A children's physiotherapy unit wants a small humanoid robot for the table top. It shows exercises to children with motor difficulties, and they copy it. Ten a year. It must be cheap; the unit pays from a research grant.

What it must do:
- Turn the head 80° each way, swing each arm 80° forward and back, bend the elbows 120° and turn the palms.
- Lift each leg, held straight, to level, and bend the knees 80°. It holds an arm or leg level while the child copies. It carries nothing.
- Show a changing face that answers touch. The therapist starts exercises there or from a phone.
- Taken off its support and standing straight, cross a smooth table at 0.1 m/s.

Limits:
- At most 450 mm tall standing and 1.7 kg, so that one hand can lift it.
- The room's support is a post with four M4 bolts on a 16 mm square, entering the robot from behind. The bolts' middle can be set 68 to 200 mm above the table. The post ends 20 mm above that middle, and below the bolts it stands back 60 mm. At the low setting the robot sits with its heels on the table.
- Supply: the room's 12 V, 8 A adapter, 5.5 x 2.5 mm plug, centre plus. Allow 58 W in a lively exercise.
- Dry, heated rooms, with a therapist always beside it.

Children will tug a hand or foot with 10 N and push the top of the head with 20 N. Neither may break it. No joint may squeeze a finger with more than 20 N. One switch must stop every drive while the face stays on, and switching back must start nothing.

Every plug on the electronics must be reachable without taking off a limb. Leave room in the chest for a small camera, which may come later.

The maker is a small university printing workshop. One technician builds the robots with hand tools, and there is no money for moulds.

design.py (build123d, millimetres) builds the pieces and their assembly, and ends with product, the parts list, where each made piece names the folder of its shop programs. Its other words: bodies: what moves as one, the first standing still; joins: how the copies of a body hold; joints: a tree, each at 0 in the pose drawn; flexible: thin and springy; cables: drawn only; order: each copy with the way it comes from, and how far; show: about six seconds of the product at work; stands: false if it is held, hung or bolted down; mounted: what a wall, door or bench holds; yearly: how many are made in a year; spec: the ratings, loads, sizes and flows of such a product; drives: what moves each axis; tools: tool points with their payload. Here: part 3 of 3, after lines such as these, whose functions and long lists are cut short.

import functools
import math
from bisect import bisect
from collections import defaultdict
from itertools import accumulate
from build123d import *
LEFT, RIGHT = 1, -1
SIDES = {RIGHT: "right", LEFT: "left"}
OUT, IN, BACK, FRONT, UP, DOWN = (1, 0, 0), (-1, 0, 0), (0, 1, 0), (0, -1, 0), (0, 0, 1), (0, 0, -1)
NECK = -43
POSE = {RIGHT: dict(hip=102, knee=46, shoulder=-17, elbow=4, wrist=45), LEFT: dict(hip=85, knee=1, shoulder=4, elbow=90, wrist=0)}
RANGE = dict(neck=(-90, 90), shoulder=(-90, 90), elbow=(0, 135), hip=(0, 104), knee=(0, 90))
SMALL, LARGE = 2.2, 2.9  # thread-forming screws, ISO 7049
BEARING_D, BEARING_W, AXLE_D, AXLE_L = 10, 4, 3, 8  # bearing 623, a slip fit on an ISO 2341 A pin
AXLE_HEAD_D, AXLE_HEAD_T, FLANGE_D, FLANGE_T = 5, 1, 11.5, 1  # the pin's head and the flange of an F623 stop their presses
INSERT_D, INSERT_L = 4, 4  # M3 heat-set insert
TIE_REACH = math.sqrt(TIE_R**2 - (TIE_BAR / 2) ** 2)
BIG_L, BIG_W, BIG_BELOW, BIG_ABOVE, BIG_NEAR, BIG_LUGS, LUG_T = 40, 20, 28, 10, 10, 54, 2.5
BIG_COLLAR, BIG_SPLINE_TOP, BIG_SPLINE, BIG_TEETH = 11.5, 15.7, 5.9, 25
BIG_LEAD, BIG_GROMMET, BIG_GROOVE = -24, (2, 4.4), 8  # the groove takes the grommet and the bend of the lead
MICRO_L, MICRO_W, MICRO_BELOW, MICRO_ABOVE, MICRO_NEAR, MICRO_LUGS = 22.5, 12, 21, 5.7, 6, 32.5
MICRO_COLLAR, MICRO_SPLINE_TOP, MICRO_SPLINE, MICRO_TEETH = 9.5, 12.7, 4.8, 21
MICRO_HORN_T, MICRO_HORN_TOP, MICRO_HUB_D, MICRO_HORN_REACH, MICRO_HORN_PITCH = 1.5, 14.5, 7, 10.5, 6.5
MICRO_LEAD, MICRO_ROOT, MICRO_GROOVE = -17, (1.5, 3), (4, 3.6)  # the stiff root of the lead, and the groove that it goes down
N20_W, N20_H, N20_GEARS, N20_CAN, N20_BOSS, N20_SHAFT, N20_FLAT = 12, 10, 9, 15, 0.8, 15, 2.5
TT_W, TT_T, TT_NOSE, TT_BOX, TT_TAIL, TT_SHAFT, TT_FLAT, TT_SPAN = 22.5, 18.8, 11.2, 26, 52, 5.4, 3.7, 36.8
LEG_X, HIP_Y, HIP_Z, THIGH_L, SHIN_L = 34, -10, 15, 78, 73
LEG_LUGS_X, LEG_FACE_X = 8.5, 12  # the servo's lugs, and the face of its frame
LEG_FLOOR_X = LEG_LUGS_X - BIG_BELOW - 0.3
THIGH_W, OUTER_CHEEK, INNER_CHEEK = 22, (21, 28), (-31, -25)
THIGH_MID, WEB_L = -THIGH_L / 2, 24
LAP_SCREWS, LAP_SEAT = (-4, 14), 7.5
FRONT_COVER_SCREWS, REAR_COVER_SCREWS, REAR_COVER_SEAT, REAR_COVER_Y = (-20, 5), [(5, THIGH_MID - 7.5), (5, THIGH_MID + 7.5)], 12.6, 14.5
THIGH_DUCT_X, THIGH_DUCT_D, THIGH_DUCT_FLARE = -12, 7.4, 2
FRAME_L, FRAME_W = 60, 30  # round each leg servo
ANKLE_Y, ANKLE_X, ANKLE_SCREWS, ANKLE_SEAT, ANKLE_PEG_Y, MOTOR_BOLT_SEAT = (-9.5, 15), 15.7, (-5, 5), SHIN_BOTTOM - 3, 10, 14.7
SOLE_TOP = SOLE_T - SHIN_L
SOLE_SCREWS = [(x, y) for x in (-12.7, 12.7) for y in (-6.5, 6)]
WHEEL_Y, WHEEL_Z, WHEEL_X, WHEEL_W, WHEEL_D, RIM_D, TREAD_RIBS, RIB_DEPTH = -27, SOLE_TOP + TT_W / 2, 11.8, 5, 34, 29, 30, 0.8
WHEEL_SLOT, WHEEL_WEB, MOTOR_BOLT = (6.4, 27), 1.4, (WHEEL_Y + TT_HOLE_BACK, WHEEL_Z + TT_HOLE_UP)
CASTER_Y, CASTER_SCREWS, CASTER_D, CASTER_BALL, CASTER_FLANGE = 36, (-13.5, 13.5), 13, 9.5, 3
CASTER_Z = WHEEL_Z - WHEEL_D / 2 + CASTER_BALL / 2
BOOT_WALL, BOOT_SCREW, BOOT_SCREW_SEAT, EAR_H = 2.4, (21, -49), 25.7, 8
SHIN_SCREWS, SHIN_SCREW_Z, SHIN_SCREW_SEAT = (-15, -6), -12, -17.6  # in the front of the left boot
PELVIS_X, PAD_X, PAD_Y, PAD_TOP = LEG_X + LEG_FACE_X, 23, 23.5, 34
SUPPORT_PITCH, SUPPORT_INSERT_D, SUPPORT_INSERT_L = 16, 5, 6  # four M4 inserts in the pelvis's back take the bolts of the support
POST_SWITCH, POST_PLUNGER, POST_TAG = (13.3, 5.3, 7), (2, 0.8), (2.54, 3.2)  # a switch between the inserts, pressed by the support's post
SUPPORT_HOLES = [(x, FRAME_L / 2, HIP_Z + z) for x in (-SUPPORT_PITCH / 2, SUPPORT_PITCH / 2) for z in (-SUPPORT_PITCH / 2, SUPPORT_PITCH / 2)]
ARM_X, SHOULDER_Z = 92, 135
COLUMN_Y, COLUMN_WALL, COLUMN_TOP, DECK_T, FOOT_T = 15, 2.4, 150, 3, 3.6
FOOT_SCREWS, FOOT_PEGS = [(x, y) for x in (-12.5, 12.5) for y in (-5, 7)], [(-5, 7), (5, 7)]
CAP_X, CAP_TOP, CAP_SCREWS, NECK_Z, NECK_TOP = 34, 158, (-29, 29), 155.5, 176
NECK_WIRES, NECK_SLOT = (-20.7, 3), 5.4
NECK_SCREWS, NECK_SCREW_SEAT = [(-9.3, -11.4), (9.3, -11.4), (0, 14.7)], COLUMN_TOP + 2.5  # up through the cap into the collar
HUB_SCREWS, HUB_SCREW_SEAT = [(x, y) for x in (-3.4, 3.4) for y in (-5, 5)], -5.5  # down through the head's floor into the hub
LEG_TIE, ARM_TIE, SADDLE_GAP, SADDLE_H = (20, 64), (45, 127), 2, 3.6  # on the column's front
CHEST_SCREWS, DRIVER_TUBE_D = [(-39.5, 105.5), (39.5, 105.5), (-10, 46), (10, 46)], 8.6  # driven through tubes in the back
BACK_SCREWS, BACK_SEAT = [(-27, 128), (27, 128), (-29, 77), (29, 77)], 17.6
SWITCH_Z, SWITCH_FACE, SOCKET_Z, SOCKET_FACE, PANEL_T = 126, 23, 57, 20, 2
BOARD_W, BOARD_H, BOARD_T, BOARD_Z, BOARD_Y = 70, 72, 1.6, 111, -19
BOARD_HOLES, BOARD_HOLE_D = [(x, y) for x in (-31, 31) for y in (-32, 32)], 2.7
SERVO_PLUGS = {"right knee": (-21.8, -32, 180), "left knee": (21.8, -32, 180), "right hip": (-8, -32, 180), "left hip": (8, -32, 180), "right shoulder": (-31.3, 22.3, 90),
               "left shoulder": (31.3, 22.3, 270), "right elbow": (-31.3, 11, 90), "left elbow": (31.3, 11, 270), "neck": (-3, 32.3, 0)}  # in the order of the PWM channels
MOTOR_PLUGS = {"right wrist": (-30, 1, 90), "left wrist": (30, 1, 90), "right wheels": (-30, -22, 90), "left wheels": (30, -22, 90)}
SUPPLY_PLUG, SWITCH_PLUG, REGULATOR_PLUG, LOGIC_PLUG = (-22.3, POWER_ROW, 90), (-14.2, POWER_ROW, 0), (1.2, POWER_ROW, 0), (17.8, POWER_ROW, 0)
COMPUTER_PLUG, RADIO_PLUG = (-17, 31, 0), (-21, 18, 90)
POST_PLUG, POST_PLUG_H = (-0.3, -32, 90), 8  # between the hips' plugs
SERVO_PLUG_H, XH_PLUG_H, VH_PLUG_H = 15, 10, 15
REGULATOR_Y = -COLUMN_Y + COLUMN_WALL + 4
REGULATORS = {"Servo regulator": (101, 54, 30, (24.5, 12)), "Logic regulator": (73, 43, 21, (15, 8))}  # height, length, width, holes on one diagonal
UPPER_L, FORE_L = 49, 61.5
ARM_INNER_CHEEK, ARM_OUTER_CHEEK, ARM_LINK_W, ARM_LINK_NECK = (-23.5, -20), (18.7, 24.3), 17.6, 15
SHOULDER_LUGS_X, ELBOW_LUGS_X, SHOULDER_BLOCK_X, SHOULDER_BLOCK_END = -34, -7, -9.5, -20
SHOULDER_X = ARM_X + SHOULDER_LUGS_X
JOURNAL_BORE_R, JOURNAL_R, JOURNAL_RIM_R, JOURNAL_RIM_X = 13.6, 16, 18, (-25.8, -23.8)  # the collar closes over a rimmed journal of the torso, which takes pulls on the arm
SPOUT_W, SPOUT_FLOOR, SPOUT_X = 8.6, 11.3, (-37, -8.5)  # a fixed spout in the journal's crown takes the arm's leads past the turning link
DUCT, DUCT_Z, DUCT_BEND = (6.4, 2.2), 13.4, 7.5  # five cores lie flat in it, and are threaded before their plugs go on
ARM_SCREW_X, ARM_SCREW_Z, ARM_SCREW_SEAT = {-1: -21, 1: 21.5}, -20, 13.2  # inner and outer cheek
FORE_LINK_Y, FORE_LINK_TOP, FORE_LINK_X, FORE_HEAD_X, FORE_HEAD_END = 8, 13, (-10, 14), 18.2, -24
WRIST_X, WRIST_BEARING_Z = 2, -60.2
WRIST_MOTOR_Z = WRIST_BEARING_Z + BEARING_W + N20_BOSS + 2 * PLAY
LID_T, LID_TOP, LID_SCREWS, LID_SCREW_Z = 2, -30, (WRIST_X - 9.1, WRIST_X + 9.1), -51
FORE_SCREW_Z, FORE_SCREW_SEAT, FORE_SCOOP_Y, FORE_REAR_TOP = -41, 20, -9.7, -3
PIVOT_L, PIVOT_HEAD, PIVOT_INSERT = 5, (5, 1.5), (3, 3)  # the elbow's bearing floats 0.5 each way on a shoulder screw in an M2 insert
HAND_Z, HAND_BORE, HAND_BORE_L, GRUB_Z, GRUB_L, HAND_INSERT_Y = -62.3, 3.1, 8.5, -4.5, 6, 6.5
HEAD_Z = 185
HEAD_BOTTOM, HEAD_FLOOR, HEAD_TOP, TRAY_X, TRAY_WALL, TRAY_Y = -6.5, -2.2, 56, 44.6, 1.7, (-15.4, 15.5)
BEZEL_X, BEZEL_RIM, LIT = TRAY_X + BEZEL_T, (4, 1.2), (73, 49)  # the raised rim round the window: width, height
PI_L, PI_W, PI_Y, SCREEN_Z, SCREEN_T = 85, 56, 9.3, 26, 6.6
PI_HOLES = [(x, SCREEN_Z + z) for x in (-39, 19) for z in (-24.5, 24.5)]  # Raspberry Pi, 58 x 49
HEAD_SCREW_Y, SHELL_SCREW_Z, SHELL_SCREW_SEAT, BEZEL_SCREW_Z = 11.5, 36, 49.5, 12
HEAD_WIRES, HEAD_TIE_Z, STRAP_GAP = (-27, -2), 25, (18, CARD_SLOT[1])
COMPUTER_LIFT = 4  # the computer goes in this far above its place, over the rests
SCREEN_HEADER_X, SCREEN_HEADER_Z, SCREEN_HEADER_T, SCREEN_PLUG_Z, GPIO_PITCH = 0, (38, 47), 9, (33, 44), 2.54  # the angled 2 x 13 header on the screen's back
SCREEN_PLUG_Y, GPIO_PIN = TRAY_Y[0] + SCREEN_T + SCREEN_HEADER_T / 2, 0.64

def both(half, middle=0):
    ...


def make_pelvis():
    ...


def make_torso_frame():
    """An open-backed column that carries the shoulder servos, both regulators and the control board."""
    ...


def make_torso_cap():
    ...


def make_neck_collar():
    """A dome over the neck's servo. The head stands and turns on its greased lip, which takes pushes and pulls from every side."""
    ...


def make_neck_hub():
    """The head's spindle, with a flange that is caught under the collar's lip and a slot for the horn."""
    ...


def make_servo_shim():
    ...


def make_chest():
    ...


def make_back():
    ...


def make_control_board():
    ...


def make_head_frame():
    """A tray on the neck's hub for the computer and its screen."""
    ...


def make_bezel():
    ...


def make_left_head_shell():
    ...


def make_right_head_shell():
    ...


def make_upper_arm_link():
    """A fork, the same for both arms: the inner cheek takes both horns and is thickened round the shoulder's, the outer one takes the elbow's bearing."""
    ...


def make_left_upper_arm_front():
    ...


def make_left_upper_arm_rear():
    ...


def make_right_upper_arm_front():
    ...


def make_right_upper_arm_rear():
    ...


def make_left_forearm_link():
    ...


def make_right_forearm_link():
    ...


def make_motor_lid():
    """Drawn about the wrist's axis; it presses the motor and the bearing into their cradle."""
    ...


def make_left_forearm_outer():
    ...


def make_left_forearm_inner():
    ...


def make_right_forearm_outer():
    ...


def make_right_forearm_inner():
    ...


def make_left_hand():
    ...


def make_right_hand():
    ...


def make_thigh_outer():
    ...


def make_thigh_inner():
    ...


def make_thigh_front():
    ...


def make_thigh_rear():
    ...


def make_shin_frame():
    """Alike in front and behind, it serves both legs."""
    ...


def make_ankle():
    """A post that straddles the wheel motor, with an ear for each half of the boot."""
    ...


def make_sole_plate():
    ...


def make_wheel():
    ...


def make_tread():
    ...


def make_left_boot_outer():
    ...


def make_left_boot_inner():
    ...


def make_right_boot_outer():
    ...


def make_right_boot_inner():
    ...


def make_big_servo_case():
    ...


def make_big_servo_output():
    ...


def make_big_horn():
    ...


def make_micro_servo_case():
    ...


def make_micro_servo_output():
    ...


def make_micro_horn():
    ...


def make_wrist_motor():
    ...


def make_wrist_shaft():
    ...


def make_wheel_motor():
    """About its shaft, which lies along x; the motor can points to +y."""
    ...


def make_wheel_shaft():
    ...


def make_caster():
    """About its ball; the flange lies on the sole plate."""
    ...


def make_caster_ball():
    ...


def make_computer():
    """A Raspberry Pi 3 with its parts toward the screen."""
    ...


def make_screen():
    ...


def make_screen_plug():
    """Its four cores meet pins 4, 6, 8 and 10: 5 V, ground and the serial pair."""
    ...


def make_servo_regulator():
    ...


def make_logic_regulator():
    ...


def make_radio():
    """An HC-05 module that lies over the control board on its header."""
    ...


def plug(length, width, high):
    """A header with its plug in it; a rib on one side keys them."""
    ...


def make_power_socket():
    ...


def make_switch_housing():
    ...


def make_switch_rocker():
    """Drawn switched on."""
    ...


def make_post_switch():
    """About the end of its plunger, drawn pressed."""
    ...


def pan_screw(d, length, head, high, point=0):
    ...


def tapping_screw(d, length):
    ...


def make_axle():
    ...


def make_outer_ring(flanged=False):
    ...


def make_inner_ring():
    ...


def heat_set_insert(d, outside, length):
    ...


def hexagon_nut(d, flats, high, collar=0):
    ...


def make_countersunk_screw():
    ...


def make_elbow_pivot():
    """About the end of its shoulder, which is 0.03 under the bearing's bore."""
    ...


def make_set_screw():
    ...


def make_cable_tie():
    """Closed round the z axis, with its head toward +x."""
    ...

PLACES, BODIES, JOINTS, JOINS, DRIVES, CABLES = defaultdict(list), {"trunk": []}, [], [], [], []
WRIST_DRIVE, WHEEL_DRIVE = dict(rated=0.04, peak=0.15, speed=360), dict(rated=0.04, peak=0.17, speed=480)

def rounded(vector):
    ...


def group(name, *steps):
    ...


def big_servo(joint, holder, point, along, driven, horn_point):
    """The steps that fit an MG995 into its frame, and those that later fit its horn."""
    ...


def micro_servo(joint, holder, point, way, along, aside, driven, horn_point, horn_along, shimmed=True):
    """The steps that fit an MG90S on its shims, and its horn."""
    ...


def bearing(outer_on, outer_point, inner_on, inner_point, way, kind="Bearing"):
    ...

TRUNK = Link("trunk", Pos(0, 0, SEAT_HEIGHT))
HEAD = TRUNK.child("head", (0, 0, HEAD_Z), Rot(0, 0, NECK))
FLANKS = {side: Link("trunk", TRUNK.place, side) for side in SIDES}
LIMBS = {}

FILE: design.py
for side, name in SIDES.items():
    pose = POSE[side]
    thigh = FLANKS[side].child(f"{name} thigh", (LEG_X, HIP_Y, HIP_Z), Rot(-pose["hip"], 0, 0))
    upper = FLANKS[side].child(f"{name} upper arm", (ARM_X, 0, SHOULDER_Z), Rot(-pose["shoulder"], 0, 0))
    LIMBS[side] = thigh, thigh.child(f"{name} lower leg", (0, 0, -THIGH_L), Rot(pose["knee"], 0, 0)), upper, upper.child(f"{name} forearm", (0, 0, -UPPER_L), Rot(-pose["elbow"], 0, 0))


def build_leg(side):
    """The steps for the hip's servo, for the leg's skeleton with its other shells, and for the outer half of its boot."""
    name, pose, trunk, (thigh, shin, _, _) = SIDES[side], POSE[side], FLANKS[side], LIMBS[side]
    wheels, ball = shin.child(f"{name} wheels", (0, WHEEL_Y, WHEEL_Z), Rot()), shin.child(f"{name} caster ball", (0, CASTER_Y, CASTER_Z), Rot())
    thigh.hinge(f"{name} hip", trunk, IN, limits=RANGE["hip"], drawn=pose["hip"])
    shin.hinge(f"{name} knee", thigh, OUT, limits=RANGE["knee"], drawn=pose["knee"])
    wheels.hinge(f"{name} wheels", shin, OUT)
    ball.hinge(f"{name} caster", shin, OUT)  # the ball rolls every way
    hip_servo, hip_horn = big_servo(f"{name} hip", trunk, (LEG_X + LEG_LUGS_X, HIP_Y, HIP_Z), FRONT, thigh, (LEG_LUGS_X, 0, 0))
    knee_servo, knee_horn = big_servo(f"{name} knee", shin, (LEG_LUGS_X, 0, 0), UP, thigh, (LEG_LUGS_X, 0, -THIGH_L))
    race_x, axle_x = INNER_CHEEK[1] - BEARING_W, LEG_FLOOR_X - AXLE_HEAD_T
    hip_axle, knee_axle = trunk.add("Axle", (LEG_X + axle_x, HIP_Y, HIP_Z), IN), shin.add("Axle", (axle_x, 0, 0), IN)
    hip_bearing, knee_bearing = bearing(thigh, (race_x, 0, 0), trunk, (LEG_X + race_x, HIP_Y, HIP_Z), OUT), bearing(thigh, (race_x, 0, -THIGH_L), shin, (race_x, 0, 0), OUT)
    inner, outer = thigh.add_shared("Thigh inner"), thigh.add_shared("Thigh outer")
    frame, ankle, sole = shin.add("Shin frame", way=UP, along=OUT), shin.add("Ankle"), shin.add(f"{name.capitalize()} sole plate", (0, 0, -SHIN_L))
    motor, shaft = shin.add("Wheel motor", (0, WHEEL_Y, WHEEL_Z)), wheels.add("Wheel motor shaft")
    DRIVES.append({"joint": f"{name} wheels", "by": [motor, shaft], **WHEEL_DRIVE})
    JOINS.extend([[hip_axle, PELVIS, "press"], [knee_axle, frame, "press"], [hip_bearing[0], inner, "press"], [knee_bearing[0], inner, "press"]])
    wheel_steps = []
    for way in (OUT, IN):
        hub, tread = (wheels.add(part, (way[0] * WHEEL_X, 0, 0), way, BACK) for part in ("Wheel", "Tread"))
        JOINS.append([tread, hub, "press"])
        wheel_steps += [shin.put(hub, way, 20), wheels.screws("Screw 2.2x6.5", [(way[0] * (TT_SPAN / 2 + WHEEL_WEB), 0, 0)], way), shin.put(tread, way, 20)]
    skeleton = [
        group(f"{name} thigh yoke", {"put": [inner]}, thigh.put(hip_bearing, OUT, 20), thigh.put(knee_bearing, OUT, 20)),
        thigh.lead(f"@{name} thigh yoke", (axle_x - AXLE_L - INNER_CHEEK[1] - 0.4, 0, 0), (0, 0, -120)),
        group(f"{name} lower leg", {"put": [frame]}, shin.put(knee_axle, OUT, 50), shin.put(ankle, DOWN, 20), shin.screws("Screw 2.9x9.5", [(x, 0, ANKLE_SEAT) for x in ANKLE_SCREWS], DOWN), *knee_servo,
              shin.put([motor, shaft], DOWN), shin.screws("Screw M3x35", [(MOTOR_BOLT_SEAT, *MOTOR_BOLT)], OUT), shin.put(shin.add("Lock nut M3", (-MOTOR_BOLT_SEAT, *MOTOR_BOLT), IN), IN, 20), *wheel_steps,
              group(f"{name} sole", {"put": [sole]}, shin.put([shin.add("Caster", (0, CASTER_Y, CASTER_Z)), ball.add("Caster ball")], UP, 20),
                    shin.screws("Screw M2.5x6", [(x, CASTER_Y, -SHIN_L) for x in CASTER_SCREWS], DOWN)),
              shin.put(f"@{name} sole", DOWN, 30), shin.screws("Screw 2.2x9.5", [(x, y, -SHIN_L) for x, y in SOLE_SCREWS], DOWN)),
        shin.put(f"@{name} lower leg", OUT, 80), thigh.put(outer, OUT), thigh.screws("Screw 2.9x16", [(x, LAP_SEAT, THIGH_MID) for x in LAP_SCREWS], BACK), *hip_horn, *knee_horn,
        thigh.put(thigh.add_shared("Thigh front"), FRONT, 20), thigh.screws("Screw 2.2x16", [(x, 0, THIGH_MID) for x in FRONT_COVER_SCREWS], BACK),
        thigh.put(thigh.add_shared("Thigh rear"), BACK, 20), thigh.screws("Screw 2.2x6.5", [(x, REAR_COVER_SEAT, z) for x, z in REAR_COVER_SCREWS], BACK)]
    inner_boot = [shin.put(shin.add_handed("boot inner"), IN, 40), shin.screws("Screw 2.9x16", [(-BOOT_SCREW_SEAT, *BOOT_SCREW)], IN)]
    if side == LEFT:
        inner_boot.append(shin.screws("Screw 2.2x6.5", [(x, SHIN_SCREW_SEAT, SHIN_SCREW_Z) for x in SHIN_SCREWS], FRONT))
    skeleton[2]["steps"] += inner_boot
    outer_boot = [shin.put(shin.add_handed("boot outer"), OUT, 40), shin.screws("Screw 2.9x16", [(BOOT_SCREW_SEAT, *BOOT_SCREW)], OUT)]
    return [trunk.put(hip_axle, OUT), *hip_servo], skeleton, outer_boot

def build_arm(side):
    """The steps for the shoulder's servo, for the arm, and for the upper arm's shells."""
    name, pose, trunk, (_, _, upper, fore) = SIDES[side], POSE[side], FLANKS[side], LIMBS[side]
    hand = fore.child(f"{name} hand", (WRIST_X, 0, HAND_Z), Rot(0, 0, pose["wrist"]))
    upper.hinge(f"{name} shoulder", trunk, IN, limits=RANGE["shoulder"], drawn=pose["shoulder"])
    fore.hinge(f"{name} elbow", upper, IN, limits=RANGE["elbow"], drawn=pose["elbow"])
    hand.hinge(f"{name} wrist", fore, UP)
    shoulder_servo, shoulder_horn = micro_servo(f"{name} shoulder", trunk, (SHOULDER_X, 0, SHOULDER_Z), OUT, UP, BACK, upper, (SHOULDER_LUGS_X, 0, 0), UP)
    elbow_servo, elbow_horn = micro_servo(f"{name} elbow", fore, (ELBOW_LUGS_X, 0, 0), IN, UP, FRONT, upper, (ELBOW_LUGS_X, 0, -UPPER_L), UP)
    fork, link, insert, palm = upper.add("Upper arm link", way=UP, along=OUT), fore.add_handed("forearm link"), fore.add("Insert M2", (FORE_HEAD_X, 0, 0), OUT), hand.add_handed("hand")
    motor, shaft = fore.add("Wrist motor", (WRIST_X, 0, WRIST_MOTOR_Z), DOWN, OUT), hand.add("Wrist motor shaft", (0, 0, WRIST_MOTOR_Z - HAND_Z), DOWN, (-side, 0, 0))
    DRIVES.append({"joint": f"{name} wrist", "by": [motor, shaft], **WRIST_DRIVE})
    elbow_bearing = bearing(upper, (ARM_OUTER_CHEEK[0], 0, -UPPER_L), fore, (ARM_OUTER_CHEEK[0], 0, 0), OUT, "Flanged bearing")
    wrist_bearing = bearing(fore, (WRIST_X, 0, WRIST_BEARING_Z), hand, (0, 0, WRIST_BEARING_Z - HAND_Z), UP)
    hand_insert = hand.add("Insert M3", (0, HAND_INSERT_Y, GRUB_Z), BACK)
    JOINS.append([elbow_bearing[0], fork, "press"])
    JOINS.extend([[insert, link, "press"], [hand_insert, palm, "press"]])  # knurled, and melted in
    JOINS.append([wrist_bearing[1], shaft, "press"])  # only a push fit, as the cradle locates the bearing
    horn_x = SHOULDER_LUGS_X + MICRO_HORN_TOP
    arm = [
        group(f"{name} arm", {"put": [link]}, fore.put(insert, OUT, 10), *elbow_servo,
              group(f"{name} wrist drive", {"put": [motor, shaft]}, fore.put(wrist_bearing, DOWN, 20)), fore.put(f"@{name} wrist drive", FRONT, 20),
              fore.put(fore.add("Motor lid", (WRIST_X, 0, 0)), FRONT, 20), fore.screws("Screw 2.2x6.5", [(x, -FORE_LINK_Y, LID_SCREW_Z) for x in LID_SCREWS], FRONT),
              *[step for part, way in (("forearm outer", OUT), ("forearm inner", IN))
                for step in (fore.put(fore.add_handed(part), way, 30), fore.screws("Screw 2.2x13", [(WRIST_X + way[0] * FORE_SCREW_SEAT, 0, FORE_SCREW_Z)], way))],
              group(f"{name} hand", {"put": [palm]}, hand.put(hand_insert, BACK, 20)), fore.put(f"@{name} hand", DOWN, 20),
              hand.screws("Set screw M3x6", [(0, N20_FLAT - AXLE_D / 2 + GRUB_L, GRUB_Z)], BACK), fore.put(elbow_horn, IN, 10),
              group(f"{name} arm fork", {"put": [fork]}, upper.put(elbow_bearing, OUT, 20), upper.put(shoulder_horn, OUT, 20),
                    upper.screws("Countersunk screw M2x6", [(ARM_INNER_CHEEK[0], 0, z) for z in both(MICRO_HORN_PITCH)], IN), upper.screws("Nut M2", [(horn_x, 0, z) for z in both(MICRO_HORN_PITCH)], OUT)),
              upper.put(f"@{name} arm fork", UP, 40),
              upper.screws("Screw M2x6", [(ARM_INNER_CHEEK[0] + 0.8, 0, -UPPER_L)], IN), fore.screws("Elbow pivot", [(FORE_HEAD_X, 0, 0)], OUT)),
        upper.put(f"@{name} arm", OUT, 30), upper.screws("Screw M2x5", [(horn_x, 0, 0)], OUT)]
    shells = [step for part, way in (("upper arm rear", 1), ("upper arm front", -1))
              for step in (upper.lead(upper.add_handed(part), (0, (JOURNAL_RIM_R + 0.5) * way, 0), (0, 0, 90)), upper.screws("Screw 2.2x9.5", [(ARM_SCREW_X[-way * side], way * ARM_SCREW_SEAT, ARM_SCREW_Z)], (0, way, 0)))]
    return shoulder_servo, arm, shells


def build_board():
    """The steps that solder the plugs and the radio to the control board, and screw it on."""
    board, fitted = TRUNK.add("Control board", (0, BOARD_Y, BOARD_Z), FRONT, OUT), []
    for piece, spots in (("Servo plug", SERVO_PLUGS.values()), ("Motor plug", MOTOR_PLUGS.values()), ("Supply plug", [SUPPLY_PLUG]), ("Power plug", [SWITCH_PLUG]), ("Post plug", [POST_PLUG]),
                         ("Regulator plug", [REGULATOR_PLUG]), ("Logic plug", [LOGIC_PLUG]), ("Computer plug", [COMPUTER_PLUG]), ("Radio", [RADIO_PLUG])):
        fitted += [TRUNK.add(piece, (x, BOARD_Y - BOARD_T, BOARD_Z + y), FRONT, Vector(OUT).rotate(Axis.Y, -turn)) for x, y, turn in spots]
    JOINS.extend([part, board, "solder"] for part in fitted)  # only the headers are soldered; each plug pulls off its header
    return [group("control board", {"put": [board]}, TRUNK.put(fitted, FRONT, 20)), TRUNK.put("@control board", FRONT, 30),
            TRUNK.screws("Screw 2.2x6.5", [(x, BOARD_Y - BOARD_T, BOARD_Z + y) for x, y in BOARD_HOLES], FRONT)]


def build_back():
    rocker = TRUNK.child("switch rocker", (0, SWITCH_FACE + 1, SWITCH_Z), Rot())
    rocker.hinge("motor switch", TRUNK, UP, limits=(0, 20))
    back, switch = TRUNK.add("Back"), [TRUNK.add("Switch", (0, SWITCH_FACE, SWITCH_Z), BACK, OUT), rocker.add("Switch rocker", (0, -1, 0), BACK, OUT)]
    JOINTS[-1]["holds_by"] = switch
    JOINS.append([switch[0], back, "snap"])
    return [group("back", {"put": [back]}, TRUNK.put(switch, BACK, 30), TRUNK.put(TRUNK.add("Power socket", (0, SOCKET_FACE, SOCKET_Z), BACK, OUT), BACK, 30),
                  TRUNK.put(TRUNK.add("Socket nut", (0, SOCKET_FACE - PANEL_T, SOCKET_Z), FRONT), FRONT, 30)),
            TRUNK.put("@back", BACK), TRUNK.screws("Screw 2.9x9.5", [(x, BACK_SEAT, z) for x, z in BACK_SCREWS], BACK)]


def build_head():
    """The steps for the torso's cap with the neck on it, and for the head."""
    HEAD.hinge("neck", TRUNK, UP, limits=RANGE["neck"], drawn=NECK)
    servo, horn = micro_servo("neck", TRUNK, (0, 0, NECK_Z), UP, IN, BACK, HEAD, (0, 0, NECK_Z - HEAD_Z), OUT, shimmed=False)
    horn_z, frame, computer, screen = NECK_Z + MICRO_HORN_TOP - HEAD_Z, HEAD.add("Head frame"), HEAD.add("Computer"), HEAD.add("Screen")
    screen_plug = HEAD.add("Screen plug")
    JOINS.append([screen_plug, screen, "press"])  # its contacts grip the header's pins
    neck = [group("neck", {"put": [TRUNK.add("Torso cap")]}, *servo, HEAD.put(horn, UP, 10), HEAD.screws("Screw M2x5", [(0, 0, horn_z)], UP), HEAD.put(HEAD.add("Neck hub"), UP, 20),
                  TRUNK.put(TRUNK.add("Neck collar"), UP, 30), TRUNK.screws("Screw 2.2x13", [(x, y, NECK_SCREW_SEAT) for x, y in NECK_SCREWS], DOWN)),
            TRUNK.put("@neck", UP, 30), TRUNK.screws("Screw 2.9x9.5", [(x, 0, COLUMN_TOP + 3) for x in CAP_SCREWS], UP)]
    return neck, [
        HEAD.put(frame, UP, 20), HEAD.screws("Screw 2.2x9.5", [(x, y, HUB_SCREW_SEAT) for x, y in HUB_SCREWS], UP, 70),
        HEAD.lead(computer, Vector(UP) * COMPUTER_LIFT, Vector(FRONT) * 60), HEAD.screws("Screw 2.2x6.5", [(x, PI_Y - BOARD_T, z) for x, z in PI_HOLES], FRONT),
        HEAD.tie((TIE_REACH - TRAY_X, HEAD_WIRES[1], HEAD_TIE_Z), OUT, frame),
        group("screen", {"put": [screen]}, HEAD.put(screen_plug, DOWN, 15)), HEAD.put("@screen", FRONT), HEAD.put(HEAD.add("Bezel"), FRONT),
        *[step for way in (OUT, IN) for step in (HEAD.screws("Screw 2.2x6.5", [(way[0] * BEZEL_X, HEAD_SCREW_Y, BEZEL_SCREW_Z)], way), HEAD.put(HEAD.add(f"{SIDES[way[0]].capitalize()} head shell"), way),
                                                 HEAD.screws("Screw 2.2x9.5", [(way[0] * SHELL_SCREW_SEAT, HEAD_SCREW_Y, SHELL_SCREW_Z)], way))]]


def build_robot():
    """The chest closes the trunk: until then every socket of the board is open from the front, and the head's lead is laid out through the cap."""
    hips, legs, boots = (sum(steps, []) for steps in zip(*map(build_leg, SIDES)))
    shoulders, arms, sleeves = (sum(steps, []) for steps in zip(*map(build_arm, SIDES)))
    neck, head = build_head()
    regulators = [step for name, (z, _, _, (x, y)) in REGULATORS.items() for step in (
        TRUNK.put(TRUNK.add(name, (0, REGULATOR_Y, z), BACK, OUT), BACK), TRUNK.screws("Screw 2.2x6.5", [(s * x, REGULATOR_Y + BOARD_T, z + s * y) for s in (-1, 1)], BACK))]
    frame = TRUNK.add("Torso frame")
    ties = [flank.tie((x, -COLUMN_Y - SADDLE_GAP - TIE_REACH, z), FRONT, frame) for flank in FLANKS.values() for x, z in (LEG_TIE, ARM_TIE)]
    inserts = [TRUNK.add("Insert M4", hole, BACK) for hole in SUPPORT_HOLES]
    JOINS.extend([insert, PELVIS, "press"] for insert in inserts)  # knurled, and melted in
    post_switch = TRUNK.add("Post switch", (0, FRAME_L / 2, HIP_Z), BACK, OUT)
    JOINS.append([post_switch, PELVIS, "press"])
    return [{"put": [PELVIS]}, TRUNK.put(inserts, BACK, 15), TRUNK.put(post_switch, BACK, 15), *hips, *legs,
            TRUNK.put(frame, UP, 30), TRUNK.screws("Screw 2.9x9.5", [(x, y, PAD_TOP + FOOT_T) for x, y in FOOT_SCREWS], UP, 120), *regulators, *shoulders,
            *neck, *build_board(), *arms, *ties, *build_back(),
            TRUNK.put(TRUNK.add("Chest"), (0, -0.8, 0.6), 90), TRUNK.screws("Screw 2.9x9.5", [(x, COLUMN_WALL - COLUMN_Y, z) for x, z in CHEST_SCREWS], BACK),
            *boots, *sleeves, *head]


PELVIS = TRUNK.add("Pelvis")
ORDER = build_robot()


def copies(name, part):
    return [place * part for place in PLACES[name]]


# Rails
#   12 V, 8 A: adapter, socket (centre plus), supply leads, XT30 as it is marked, fuse F1 and the reverse guard Q1 on the control board; then to the logic regulator,
#      and through the latch Q2 and the switch to the servo regulator. It carries 7 A with every motor stalled.
#    6 V, 12 A: servo regulator, by two cores a pole; feeds the nine servos and both H-bridges. The switch in the back cuts it, and with it every drive.
#      Stalled, the motors take 4 x 1.2 A (MG995) + 5 x 0.7 A (MG90S) + 2 x 1.2 A (wheels) + 2 x 0.6 A (wrists) = 11.9 A. Each servo's lead has a resettable fuse against a short.
#    5 V, 3 A: logic regulator; feeds microcontroller, PWM driver, radio, and by the head's wires the computer and its screen.
# Stopping and starting
#   Opening the switch drops the latch, and closing it starts nothing. The microcontroller sees latch and 6 V rail, halts the exercise and takes the pulses away.
#   After a start from the touch screen it wakes the servos one at a time, each at the angle at which its limb rests, and ramps from there.
#   It reads each servo's current from a shunt. Over 0.5 A at a knee (0.3 N m, 12 N at the boot's edge) or 0.65 A at a hip (0.45 N m, 14 N at the chest's rim) for 50 ms,
#   or over 0.45 A at an MG90S for 0.5 s, it backs that joint off and drops the latch. It closes knees and hips at 60 degrees a second at most.
#   The post switch is closed while the robot sits on its support. While it is open, the microcontroller takes no leg exercise, and it ends one that runs.
# Drivers
#   Knees (PWM channels 0, 1), hips (2, 3), shoulders (4, 5), elbows (6, 7) and neck (8): PCA9685, each by its own brown, red and orange lead;
#   each servo reads its own potentiometer, and none has a brake. Wrist and wheel motors: one TB6612 a side, by red and black leads;
#   the wheels' inputs lie on timer outputs, for speed; wrists and wheels are run by time and have no encoders. Each of these motors has 100 nF across its tabs, undrawn
#   The touch screen is plugged on the computer. The head's four wires, 5 V, ground and a serial pair to the microcontroller, plug into the header on the screen's back.
BROWN, RED, ORANGE, BLACK, WIRE_BLUE = "#6b3a22 plastic", "#d0202a plastic", "#f2662e plastic", "black plastic", "#2a62c9 plastic"
SERVO_CORES, TWIN_CORES, REGULATOR_CORES = (BROWN, RED, ORANGE), (RED, BLACK), (RED, BLACK, ORANGE)


def wires(d, colours, link, first, last, *runs):
    """Cores that start in a row from first to last on the link, and go on side by side. Each run is a link and points on it; a point may add the way that the row lies there."""
    first, last = Vector(link.at(first)), Vector(link.at(last))
    names, path, rows = zip(*[(on.name, Vector(on.at(point[:3])), [Vector(on.way(way)) for way in point[3:]]) for on, *points in runs for point in points])
    across, sideways = last - first, []
    for before, after, row in zip([(first + last) / 2, *path], [*path[1:], path[-1]], rows):
        tangent = (after - before).normalized()
        across = row[0] * math.copysign(1, across.dot(row[0])) if row else across
        across = (across - tangent * across.dot(tangent)).normalized()
        sideways.append(across)
    for k, colour in enumerate(colours):
        share = k / (len(colours) - 1)
        shift = (share - 0.5) * (len(colours) - 1) * d
        CABLES.append({"d": d, "finish": colour, "through": [[link.name, rounded(first + (last - first) * share)], *[[name, rounded(point + way * shift)] for name, point, way in zip(names, path, sideways)]]})


def to_plug(spot, high, *points, bend=4.5):
    """A run over the control board that comes down on a plug."""
    top = Vector(spot[0], BOARD_Y - BOARD_T - high, BOARD_Z + spot[1])
    way = Vector(points[-1][0] - top.X, 0, points[-1][2] - top.Z).normalized()
    return TRUNK, *points, *[tuple(top + (way * (1 - math.cos(turn)) + Vector(FRONT) * math.sin(turn)) * bend) for turn in (math.pi / 2, math.pi / 4, 0)]


def shifted(points, by):
    return [tuple(Vector(point) + Vector(by)) for point in points]


# Service loops: the leads slide through the limbs and draw on these
BELLY_LOOP = [(17, -30, 33), (17, -25, 40), (19, -26, 47), (21, -32, 54), (24, -38, 62), (30, -35, 68), (34, -27, 65), (32, -22, 57), (27, -20.5, 51), (21.5, -20.5, 53)]  # 50 mm, for the hip
CALF_LOOP = [(-8, 32, -47), (-12, 30, -38), (-4, 30, -32), (10, 30, -32), (15, 26, -24), (9, 23, -16), (0, 23, -5)]  # 30 mm, for the knee
SLEEVE_LOOP = [(8, 9, -24), (9, 9, -15), (14, 5, -8), (17.5, -1, -3), (16, -5, 3), (10, -4, 8), (3, -1, 11.5)]  # 50 mm in a braided sleeve, for elbow and shoulder
STRAIGHT_ARM_LOOP = [(8, 9, -24), (5.5, 10, -17), (2.5, 7, -11), (1, 0.5, -8), (4, -7.5, -7), (11, -11, -4), (17, -9, 2.5), (17, -3.5, 9), (11, 1, 13), (2.5, 2, 13.5)]  # 22 mm more, which the elbow draws out as it folds
HEAD_LOOP = [(-38, -2, 14), (-32, -3, 12), (-27.5, -4, 18), (-22, -4, 22), (-17, -4, 16), (-20, -3, 8)]  # 30 mm, for the neck
SCREEN_LOOP = [(x, SCREEN_PLUG_Y, z) for x, z in ((-16, 26.5), (-22, 29), (-25, 37), (-30, 43), (-36.5, 41), (-39.5, 34))]  # 35 mm, to plug the screen in before it is seated
BUNDLE_Y = -COLUMN_Y - SADDLE_H - 2.2


def wire_leg(side):
    name, trunk, (thigh, shin, _, _) = SIDES[side], FLANKS[side], LIMBS[side]
    across = lambda *points: [(side * x, y, z) for x, y, z in points]
    servo = lambda joint, *points: to_plug(SERVO_PLUGS[f"{name} {joint}"], SERVO_PLUG_H, *across(*points))
    duct = lambda dy: (thigh, *[(THIGH_DUCT_X, dy, z) for z in (-52, THIGH_MID, -27)])
    tied = lambda dy: [(LEG_TIE[0], BUNDLE_Y + dy, z) for z in both(4, LEG_TIE[1])]
    straight, outlet = POSE[side]["knee"] < 30, LEG_LUGS_X + BIG_LEAD
    low, rise = (-8, 24.5) if straight else (-18, 27)
    over_knee = lambda dx: shifted([(-12, 16.5, 20.5), (-12, 11, 22.8), (-12, 4.5, 22.8)], (dx, 0, 0)) if straight else []
    spare = [(25, -19, 43), (26, -6, 47), (26, 8, 50), (34, 12, 52), (46, 12, 54), (53, 12, 62), (49, 12, 71), (41, 12, 73), (37.6, 5, 72), (38.8, -10, 72), (37, -24, 74), (26, -41, 74.5)]
    wires(1.2, SERVO_CORES, trunk, *[(LEG_X + outlet, HIP_Y - BIG_NEAR - BIG_GROMMET[0], z) for z in both(1.2, HIP_Z)], (trunk, (18.5, -27, HIP_Z), (21, -32, 17.5), (25, -32.5, 25), (24, -30.5, 32.5), (22, -23.5, 38.5)),
          servo("hip", *(spare if side == RIGHT else [(17, -24, 50), (15, -36, 64)])))
    wires(1.2, SERVO_CORES, shin, *[(outlet, y, BIG_NEAR + BIG_GROMMET[0]) for y in both(1.2)],
          (shin, (outlet, 3, 15), (outlet, 9, 15.3), (outlet, 15, 14.5), (outlet, 19.5, 9), (-15, 20, low), (-10, 21, low - 5), (-5, 21, low), (-10, 20, 11), *over_knee(-2)),
          duct(-1), (trunk, (19, -32, rise), *BELLY_LOOP, *tied(-0.8)), servo("knee", (21, -26, 72), (22, -32, 70), (22, -37.5, 70)))
    wires(1.2, TWIN_CORES, shin, *[(0, WHEEL_Y + TT_TAIL + 1.3, z) for z in both(6, WHEEL_Z)], (shin, (0, 32, -55), *([(2, 30, -40), (0, 23, -5)] if straight else CALF_LOOP), (-7, 19, 11), *over_knee(2)),
          duct(1.3), (trunk, (22, -31.8, rise), *shifted(BELLY_LOOP, (2.5, 1, 0)), *tied(0.8)), to_plug(MOTOR_PLUGS[f"{name} wheels"], XH_PLUG_H, *across((26.5, -25, 72.5), (30, -32, 79))))


def wire_arm(side):
    name, trunk, (_, _, upper, fore) = SIDES[side], FLANKS[side], LIMBS[side]
    across = lambda *points: [(side * x, y, z) for x, y, z in points]
    servo = lambda joint, *points: to_plug(SERVO_PLUGS[f"{name} {joint}"], SERVO_PLUG_H, *across(*points))
    folded, outlet, root = POSE[side]["elbow"] > 45, SHOULDER_X + MICRO_LEAD, MICRO_NEAR + MICRO_ROOT[0]
    (inlet, mouth), level, turn = (ARM_X + x for x in SPOUT_X), SHOULDER_Z + DUCT_Z, DUCT_BEND / 2
    loop = SLEEVE_LOOP if folded else STRAIGHT_ARM_LOOP
    shoulder = lambda dy: [(upper, *shifted(loop, (0, dy / 3, 0))),
                           (trunk, *[(x, dy, level, BACK) for x in (mouth + 4, mouth, mouth - 4, (inlet + mouth) / 2, inlet + 3, inlet)], (inlet - 0.7 * (turn + dy), 0.7 * (turn + dy) - turn - 0.3, level),
                            (inlet - turn - dy, -6, level, OUT), (inlet - turn - dy, -12, level - 0.5, OUT), (50 - dy, -17.5, level - 4), (47 - dy / 2, BUNDLE_Y, level - 11),
                            *[(ARM_TIE[0], BUNDLE_Y - dy / 2, z) for z in both(-2, ARM_TIE[1])])]
    CABLES.append({"d": 3.6, "finish": BLACK, "through": [[upper.name, upper.at(point)] for point in loop[-len(SLEEVE_LOOP):]]})
    wires(1, SERVO_CORES, trunk, *[(outlet, y, SHOULDER_Z + root) for y in both(1)], (trunk, (outlet, -2, SHOULDER_Z + 9.8), (outlet, -6.5, SHOULDER_Z + 9.3), (39, -11, SHOULDER_Z + 6), (39, -17, SHOULDER_Z + 5)), servo("shoulder", (42, -31, 139)))
    wires(1, SERVO_CORES, fore, *[(ELBOW_LUGS_X - MICRO_LEAD, y, root) for y in both(1)], (fore, (10, 0, 13)), (upper, *([(10, 17, -46), (10, 16.5, -41), (10, 11, -34)] if folded else [(10, 3.5, -32.5), (10, 7.5, -30.3)])),
          *shoulder(-1), servo("elbow", (45, -27, 120), (42, -36, 121)))
    wires(1, TWIN_CORES, fore, *[(x, 0, WRIST_MOTOR_Z + N20_GEARS + N20_CAN + 2) for x in both(3.8, WRIST_X)], (fore, (3.5, 3, -27.3), (4.5, 7.5, -27), (5, 10.3, -22), (5, 10.3, -6), (5, 10.3, 5), *([(5, 9.5, 13), (5, 3, 16)] if folded else [])),
          (upper, (5, 15, -40), (5, 10, -34)) if folded else (upper, (5, 9.7, -35)), *shoulder(1.5), to_plug(MOTOR_PLUGS[f"{name} wrist"], XH_PLUG_H, *across((46, -23, 117), (43, -31, 111))))


def wire_trunk():
    outlet, pads, tied_x = NECK_Z + MICRO_LEAD, REGULATOR_Y + BOARD_T, TRAY_WALL - TRAY_X + 2.2
    power = lambda spot, *points: to_plug(spot, VH_PLUG_H, *points, bend=7)
    tag_y = FRAME_L / 2 - POST_PLUNGER[1] - POST_SWITCH[2] - POST_TAG[1]
    wires(1, (WIRE_BLUE, BLACK), TRUNK, *[(x, tag_y, HIP_Z) for x in both(POST_TAG[0])],
          (TRUNK, (0, 15, 16.5), (0, 13.5, 20), (0, 13.5, 28), (0, 13.5, 37), (0, 12, 40.5), (0, 8.5, 42), (0, 2, 43.5), (-2.5, -5, 48.5), (-5, -11, 52.2), (-5, -17, 52.3)),
          to_plug(POST_PLUG, POST_PLUG_H, (-5.2, -24, 55), (-5.2, -28.5, 60.5), (-3, -31.5, 67)))
    wires(1, SERVO_CORES, TRUNK, *[(-MICRO_NEAR - MICRO_ROOT[0], y, outlet) for y in both(1)], (TRUNK, (-12, 0, outlet), (-18, -3, 143), (NECK_WIRES[0], -8, 150), (NECK_WIRES[0], -13, 151.3, OUT), (NECK_WIRES[0] + 1, -19, 151.5), (-14, -26, 152)), to_plug(SERVO_PLUGS["neck"], SERVO_PLUG_H, (-10, -34, 149)))
    for colours, k, bow in (((BLACK, BLACK), -1, (-25, 11, 169)), ((RED, WIRE_BLUE), 1, (-20, 7, 171))):
        x, pins = NECK_WIRES[0], SCREEN_HEADER_X - (3.5 + k) * GPIO_PITCH
        wires(1.4, colours, HEAD, *[(at, SCREEN_PLUG_Y, SCREEN_PLUG_Z[0]) for at in both(GPIO_PITCH / 2, pins)],
              (HEAD, (pins - 1.5, SCREEN_PLUG_Y + 1.5 * k, 29), *shifted(SCREEN_LOOP, (0, 1.5 * k, 0)), *shifted([*[(tied_x, HEAD_WIRES[1], z) for z in both(-3, HEAD_TIE_Z)], *HEAD_LOOP], (0, 0.8 * k, 0)),
               *[(HEAD_WIRES[0] + 1.5 * k, HEAD_WIRES[1], z) for z in (-1, -7)]),
              (TRUNK, bow, (x, 1 - k, 163, OUT), (x, -2.5 - k, 157 + k / 2, OUT), (x, -8, 155.2 + k, OUT), (x, -14, 155 + k, OUT), (x + 1 + k, -24, 154)),
              to_plug((COMPUTER_PLUG[0] + 2 * k, COMPUTER_PLUG[1]), XH_PLUG_H, (COMPUTER_PLUG[0] - 0.5 + 2 * k, -32, 152), bend=5))
    window = lambda x, z: [(x, y, z) for y in (-10, -17)]
    wires(1.8, TWIN_CORES, TRUNK, *[(0, SOCKET_FACE - 18.5, SOCKET_Z + dz) for dz in (0, 4)], (TRUNK, (-2, -3, 58), *window(-7, 55.5)), power(SUPPLY_PLUG, (-9, -30, 57), (-12, -41, 65), (-18, -43.5, 76)))
    wires(1.8, (RED, RED), TRUNK, *[(x, SWITCH_FACE - 20, SWITCH_Z) for x in (0, 7)], (TRUNK, (0, -3, 125), (-12, -4, 122), (-24, 0, 119), (-31, 4, 109), (-29, 7, 92), (-20, 8, 80), (-15, 7, 68), (-12.5, 1, 60), *window(-11.5, 58.5)),
          power(SWITCH_PLUG, (-10, -27, 62), (-9, -38, 68), (-11, -44, 77)))
    wires(1.8, (ORANGE, BLACK, BLACK, RED, RED), TRUNK, *[(x, pads, 88.5) for x in both(4, 16)], (TRUNK, (16, -1, 88.5), (16, 5.5, 85.5), (15.5, 8.5, 78), (14.5, 8.5, 70), (12, 4, 61), (6, -4, 57), *window(2, 56.5)),
          power(REGULATOR_PLUG, (1.2, -29, 58), (1.2, -40, 65), (1.2, -44, 76)))
    wires(1.4, REGULATOR_CORES, TRUNK, (15, pads, 65), (19, pads, 65), (TRUNK, (16.5, -2.5, 64), (14.5, -1.5, 58.5), (12, -5, 55.5), *window(11.5, 55.5)), to_plug(LOGIC_PLUG, XH_PLUG_H, (11, -29, 58), (11, -40, 66), (14, -43, 77), bend=5))


for side in SIDES:
    wire_leg(side)
    wire_arm(side)
wire_trunk()

if __name__ == "__main__":
    assembly = Compound(children=[
        *copies("Pelvis", make_pelvis()),  # Pelvis
        *copies("Torso frame", make_torso_frame()),  # Torso frame
        *copies("Torso cap", make_torso_cap()),  # Torso cap
        *copies("Neck collar", make_neck_collar()),  # Neck collar
        *copies("Neck hub", make_neck_hub()),  # Neck hub
        *copies("Servo shim", make_servo_shim()),  # Servo shim
        *copies("Chest", make_chest()),  # Chest
        *copies("Back", make_back()),  # Back
        *copies("Head frame", make_head_frame()),  # Head frame
        *copies("Bezel", make_bezel()),  # Bezel
        *copies("Left head shell", make_left_head_shell()),  # Left head shell
        *copies("Right head shell", make_right_head_shell()),  # Right head shell
        *copies("Upper arm link", make_upper_arm_link()),  # Upper arm link
        *copies("Motor lid", make_motor_lid()),  # Motor lid
        *copies("Left upper arm front", make_left_upper_arm_front()),  # Left upper arm front
        *copies("Right upper arm front", make_right_upper_arm_front()),  # Right upper arm front
        *copies("Left upper arm rear", make_left_upper_arm_rear()),  # Left upper arm rear
        *copies("Right upper arm rear", make_right_upper_arm_rear()),  # Right upper arm rear
        *copies("Left forearm link", make_left_forearm_link()),  # Left forearm link
        *copies("Right forearm link", make_right_forearm_link()),  # Right forearm link
        *copies("Left forearm outer", make_left_forearm_outer()),  # Left forearm outer
        *copies("Right forearm outer", make_right_forearm_outer()),  # Right forearm outer
        *copies("Left forearm inner", make_left_forearm_inner()),  # Left forearm inner
        *copies("Right forearm inner", make_right_forearm_inner()),  # Right forearm inner
        *copies("Left hand", make_left_hand()),  # Left hand
        *copies("Right hand", make_right_hand()),  # Right hand
        *copies("Left boot outer", make_left_boot_outer()),  # Left boot outer
        *copies("Right boot outer", make_right_boot_outer()),  # Right boot outer
        *copies("Left boot inner", make_left_boot_inner()),  # Left boot inner
        *copies("Right boot inner", make_right_boot_inner()),  # Right boot inner
        *copies("Thigh outer", make_thigh_outer()),  # Thigh outer
        *copies("Thigh inner", make_thigh_inner()),  # Thigh inner
        *copies("Thigh front", make_thigh_front()),  # Thigh front
        *copies("Thigh rear", make_thigh_rear()),  # Thigh rear
        *copies("Shin frame", make_shin_frame()),  # Shin frame
        *copies("Ankle", make_ankle()),  # Ankle
        *copies("Wheel", make_wheel()),  # Wheel
        *copies("Left sole plate", make_sole_plate()),  # Left sole plate
        *copies("Right sole plate", make_sole_plate()),  # Right sole plate
        *copies("Tread", make_tread()),  # Tread
        *copies("Control board", make_control_board()),  # Control board
        *copies("Leg servo", make_big_servo_case()),  # Leg servo
        *copies("Leg servo output", make_big_servo_output()),  # Leg servo output
        *copies("Leg servo horn", make_big_horn()),  # Leg servo horn
        *copies("Micro servo", make_micro_servo_case()),  # Micro servo
        *copies("Micro servo output", make_micro_servo_output()),  # Micro servo output
        *copies("Micro servo horn", make_micro_horn()),  # Micro servo horn
        *copies("Wrist motor", make_wrist_motor()),  # Wrist motor
        *copies("Wrist motor shaft", make_wrist_shaft()),  # Wrist motor shaft
        *copies("Wheel motor", make_wheel_motor()),  # Wheel motor
        *copies("Wheel motor shaft", make_wheel_shaft()),  # Wheel motor shaft
        *copies("Caster", make_caster()),  # Caster
        *copies("Caster ball", make_caster_ball()),  # Caster ball
        *copies("Bearing outer ring", make_outer_ring()),  # Bearing outer ring
        *copies("Bearing inner ring", make_inner_ring()),  # Bearing inner ring
        *copies("Flanged bearing outer ring", make_outer_ring(flanged=True)),  # Flanged bearing outer ring
        *copies("Flanged bearing inner ring", make_inner_ring()),  # Flanged bearing inner ring
        *copies("Axle", make_axle()),  # Axle
        *copies("Computer", make_computer()),  # Computer
        *copies("Screen", make_screen()),  # Screen
        *copies("Screen plug", make_screen_plug()),  # Screen plug
        *copies("Servo regulator", make_servo_regulator()),  # Servo regulator
        *copies("Logic regulator", make_logic_regulator()),  # Logic regulator
        *copies("Radio", make_radio()),  # Radio
        *copies("Servo plug", plug(10.2, 5.2, SERVO_PLUG_H)),  # Servo plug
        *copies("Motor plug", plug(7.4, 5.7, XH_PLUG_H)),  # Motor plug
        *copies("Computer plug", plug(12.4, 5.7, XH_PLUG_H)),  # Computer plug
        *copies("Power plug", plug(7.9, 8.5, VH_PLUG_H)),  # Power plug
        *copies("Regulator plug", plug(19.7, 8.5, VH_PLUG_H)),  # Regulator plug
        *copies("Supply plug", plug(10.2, 5.2, VH_PLUG_H)),  # Supply plug
        *copies("Logic plug", plug(9.9, 5.7, XH_PLUG_H)),  # Logic plug
        *copies("Power socket", make_power_socket()),  # Power socket
        *copies("Socket nut", hexagon_nut(12, 14, 4.3)),  # Socket nut
        *copies("Switch", make_switch_housing()),  # Switch
        *copies("Switch rocker", make_switch_rocker()),  # Switch rocker
        *copies("Post switch", make_post_switch()),  # Post switch
        *copies("Post plug", plug(5.9, 4.5, POST_PLUG_H)),  # Post plug
        *copies("Insert M2", heat_set_insert(2, *PIVOT_INSERT)),  # Insert M2
        *copies("Insert M3", heat_set_insert(3, INSERT_D, INSERT_L)),  # Insert M3
        *copies("Insert M4", heat_set_insert(4, SUPPORT_INSERT_D, SUPPORT_INSERT_L)),  # Insert M4
        *copies("Cable tie", make_cable_tie()),  # Cable tie
        *copies("Nut M2", hexagon_nut(2, 4, 1.6)),  # Nut M2
        *copies("Lock nut M3", hexagon_nut(3, 5.5, 2.4, collar=1.6)),  # Lock nut M3
        *copies("Set screw M3x6", make_set_screw()),  # Set screw M3x6
        *copies("Screw 2.2x6.5", tapping_screw(SMALL, 6.5)),  # Screw 2.2x6.5
        *copies("Screw 2.2x9.5", tapping_screw(SMALL, 9.5)),  # Screw 2.2x9.5
        *copies("Screw 2.2x13", tapping_screw(SMALL, 13)),  # Screw 2.2x13
        *copies("Screw 2.2x16", tapping_screw(SMALL, 16)),  # Screw 2.2x16
        *copies("Screw 2.9x9.5", tapping_screw(LARGE, 9.5)),  # Screw 2.9x9.5
        *copies("Screw 2.9x16", tapping_screw(LARGE, 16)),  # Screw 2.9x16
        *copies("Screw M2x5", pan_screw(2, 5, 4, 1.6)),  # Screw M2x5
        *copies("Screw M2x6", pan_screw(2, 6, 4, 1.6)),  # Screw M2x6
        *copies("Screw M2.5x6", pan_screw(2.5, 6, 5, 2.1)),  # Screw M2.5x6
        *copies("Screw M3x6", pan_screw(3, 6, 5.6, 2.4)),  # Screw M3x6

        *copies("Screw M3x35", pan_screw(3, 35, 5.6, 2.4)),  # Screw M3x35
        *copies("Countersunk screw M2x6", make_countersunk_screw()),  # Countersunk screw M2x6
        *copies("Elbow pivot", make_elbow_pivot()),  # Elbow pivot
    ])

WHITE, BLUE, GREY = "#f1eee4 plastic", "#0b2fa8 plastic", "#6f7f9f plastic"
PRINTS = {
    ("PLA", WHITE): ["Chest", "Right head shell", "Left upper arm rear", "Right upper arm rear", "Left boot outer", "Right boot outer", "Left boot inner", "Right boot inner"],
    ("PLA", BLUE): ["Back", "Bezel", "Left head shell", "Left upper arm front", "Right upper arm front", "Thigh front", "Thigh rear"],
    ("PETG", WHITE): ["Pelvis", "Shin frame", "Ankle", "Left forearm inner", "Right forearm inner", "Left hand", "Right hand", "Servo shim"],
    ("PETG", BLUE): ["Torso frame", "Head frame", "Neck hub", "Upper arm link", "Motor lid", "Left forearm link", "Right forearm link", "Left forearm outer", "Right forearm outer", "Thigh outer", "Thigh inner", "Wheel"],
    ("PETG", GREY): ["Torso cap"],
    ("PLA", GREY): ["Neck collar"],
}
MG995, MG90S = "hobby servo MG995, metal gears, 6 V, 1 N m", "hobby servo MG90S, metal gears, 6 V, 0.22 N m"
N20, TT = "micro metal gear motor N20, 6 V, 60 rpm, 15 mm shaft", "double-shaft DC motor with gearbox 1:120, 6 V, 80 rpm"
CASTER, SWITCH = "ball caster 9.5, steel ball, tapped flange", "rectangular rocker switch 21 x 15, cut-out 19.2 x 13, 1-pole, 10 A"
F623 = "flanged ball bearing F623, 3 x 10 x 4"


def bought(name, material, finish, grams, *threads):
    return {"bought": name, "material": material, "finish": finish, "grams": grams, "threads": list(threads)}


def thread(d, pitch, start, end, male=False):
    return {"male": male, "d": d, "pitch": pitch, "from": list(start), "to": list(end)}


product = {
    "name": "Therapy humanoid",
    "yearly": 10,
    "pieces": {
        **{name: {"folder": name.lower().replace(" ", "_"), "material": material, "finish": finish} for (material, finish), names in PRINTS.items() for name in names},
        "Left sole plate": {"folder": "sole_plate", "material": "acrylic", "finish": "#0a6a96 plastic"},
        "Right sole plate": {"folder": "sole_plate", "material": "acrylic", "finish": "#33241a plastic"},
        "Tread": {"folder": "tread", "material": "silicone", "finish": "#101c8c rubber"},
        "Control board": {"folder": "control_board", "material": "FR4", "finish": "green plastic"},
        "Leg servo": bought(MG995, "pa6, glass-filled", "black plastic", 52),
        "Leg servo output": bought(MG995, "brass", "brass", 1.2, thread(3, 0.5, (0, 0, BIG_SPLINE_TOP), (0, 0, BIG_COLLAR - 2))),
        "Leg servo horn": bought("round servo horn 20 mm, 25 teeth", "pom", "black plastic", 1),
        "Micro servo": bought(MG90S, "pa6, glass-filled", "black plastic", 12.5),
        "Micro servo output": bought(MG90S, "brass", "brass", 0.7, thread(2, 0.4, (0, 0, MICRO_SPLINE_TOP), (0, 0, MICRO_COLLAR - 2))),
        "Micro servo horn": bought("two-armed servo horn 21 mm, 21 teeth", "pom", "black plastic", 0.3),
        "Wrist motor": bought(N20, "steel", "zinc steel", 8.5),
        "Wrist motor shaft": bought(N20, "steel", "steel", 0.9),
        "Wheel motor": bought(TT, "abs", "yellow plastic", 26),
        "Wheel motor shaft": bought(TT, "pom", "white plastic", 1),
        "Caster": bought(CASTER, "aluminium", "aluminium", 2, *[thread(2.5, 0.45, (x, 0, SOLE_TOP - CASTER_Z), (x, 0, SOLE_TOP - CASTER_Z + CASTER_FLANGE)) for x in CASTER_SCREWS]),
        "Caster ball": bought(CASTER, "bearing steel", "chrome", 3.5),
        "Bearing outer ring": {"bought": "BEARING 623"},
        "Bearing inner ring": {"bought": "BEARING 623"},
        "Flanged bearing outer ring": bought(F623, "bearing steel", "steel", 1.4),
        "Flanged bearing inner ring": bought(F623, "bearing steel", "steel", 0.4),
        "Axle": bought("headed pin ISO 2341 A 3 x 8", "steel", "zinc steel", 0.6),
        "Computer": bought("single-board computer Raspberry Pi 3 with heat sink, 5 V 1 A", "FR4", "green plastic", 47),
        "Screen": bought("3.5 inch touch screen 480 x 320, plugs on the computer and repeats its pins on a shrouded header, 5 V", "glass", "#3a4152 plastic", 53),
        "Screen plug": bought("keyed crimp plug, 2 x 13 poles at 2.54 mm, 3 A", "pa66", "black plastic", 2),
        "Servo regulator": bought("synchronous step-down module LM3150 with heat sink, 12 V to 6 V, 12 A", "FR4", "blue plastic", 26),
        "Logic regulator": bought("step-down module LM2596, 12 V to 5 V, 3 A", "FR4", "blue plastic", 11),
        "Radio": bought("Bluetooth module HC-05, 5 V", "FR4", "blue plastic", 4),
        "Servo plug": bought("Molex SL plug in its shrouded header, 3 poles at 2.54 mm, 3 A", "pa66", "black plastic", 0.9),
        "Motor plug": bought("JST XH plug in its header, 2 poles, 3 A", "pa66", "white plastic", 0.5),
        "Computer plug": bought("JST XH plug in its header, 4 poles, 3 A", "pa66", "white plastic", 0.9),
        "Power plug": bought("JST VH plug in its header, 2 poles, 10 A", "pa66", "white plastic", 1.2),
        "Regulator plug": bought("JST VH plug in its header, 5 poles, 10 A a pole", "pa66", "white plastic", 3),
        "Supply plug": bought("XT30 plug in its header, 2 poles, 15 A", "pa66", "yellow plastic", 2),
        "Logic plug": bought("JST XH plug in its header, 3 poles, 3 A", "pa66", "white plastic", 0.7),
        "Power socket": bought("DC power socket 5.5 x 2.5 with M12 neck, 12 V 10 A", "pa6, glass-filled", "black plastic", 2.6, thread(12, 1, (0, 0, -14), (0, 0, 0), male=True)),
        "Socket nut": bought("panel nut M12 x 1", "brass, nickel-plated", "nickel", 2, thread(12, 1, (0, 0, 0), (0, 0, 4.3))),
        "Switch": bought(SWITCH, "pa66", "black plastic", 2.8),
        "Switch rocker": bought(SWITCH, "pa66", "black plastic", 0.9),
        "Post switch": bought("subminiature snap switch 13.3 x 5.3 x 7, long-stroke plunger, closes when pressed", "pa66", "black plastic", 0.7),
        "Post plug": bought("JST PH plug in its header, 2 poles, 2 A", "pa66", "white plastic", 0.3),
        "Insert M2": {"bought": "INSERT M2x3"},
        "Insert M3": {"bought": "INSERT M3x4"},
        "Insert M4": {"bought": "INSERT M4x6"},
        "Cable tie": {**bought("nylon tie 2.5 wide, 80 N", "pa66", "white plastic", 0.1), "flexible": True},
        "Nut M2": {"bought": "ISO4032 M2"},
        "Lock nut M3": {"bought": "ISO10511 M3"},
        "Set screw M3x6": {"bought": "ISO4026 M3x6"},
        "Countersunk screw M2x6": {"bought": "ISO10642 M2x6"},
        "Elbow pivot": bought("low-head shoulder screw 3 x 5, M2, 12.9", "alloy steel", "blackened steel", 0.6, thread(2, 0.4, (0, 0, 0), (0, 0, -PIVOT_INSERT[1]), male=True)),
        **{name: {"bought": f"{'ISO7045' if 'M' in name else 'TAPPING'} {name.split()[1]}"} for name in PLACES if name.startswith("Screw")},
    },
    "bodies": BODIES,
    "joints": JOINTS,
    "joins": JOINS,
    "drives": DRIVES,
    "tools": [{"on": f"{name.capitalize()} hand-1", "at": LIMBS[side][3].at((WRIST_X, 0, HAND_Z - 40)), "payload_kg": 0} for side, name in SIDES.items()],  # it only shows movements
    "cables": CABLES,
    "order": ORDER,
    "stands": False,
    "mounted": [PELVIS],  # four M4 bolts hold the pelvis's back to the therapy room's support, which is no part of the robot: a post that ends level with the pelvis, 20 under the socket
    "show": [
        {"move": {"neck": 43, "right shoulder": 105, "left elbow": -85, "left shoulder": 85}, "seconds": 1.2},
        {"move": {"right elbow": 90, "left elbow": 10, "right wrist": 180, "left wrist": -180, "right knee": -46, "left hip": 17}, "seconds": 1.1},
        {"move": {"neck": 90, "right shoulder": -20, "right elbow": 0, "left shoulder": 20, "left elbow": 35, "left knee": 42, "right hip": -14}, "seconds": 1.2},
        {"move": {"neck": 20, "right shoulder": 60, "right elbow": 110, "left shoulder": -40, "left elbow": -60, "left knee": 0, "right hip": 0, "right wheels": 540, "left wheels": 540}, "seconds": 1.3},
        {"move": {name: 0 for name in ("neck", "right shoulder", "right elbow", "right wrist", "right knee", "left shoulder", "left elbow", "left wrist", "left hip")}, "seconds": 1.2},
    ],
    "spec": {"grams": 1489, "volts": 12, "watts": 58, "mates": [[PELVIS, f"holes {SUPPORT_PITCH}"]]},
}
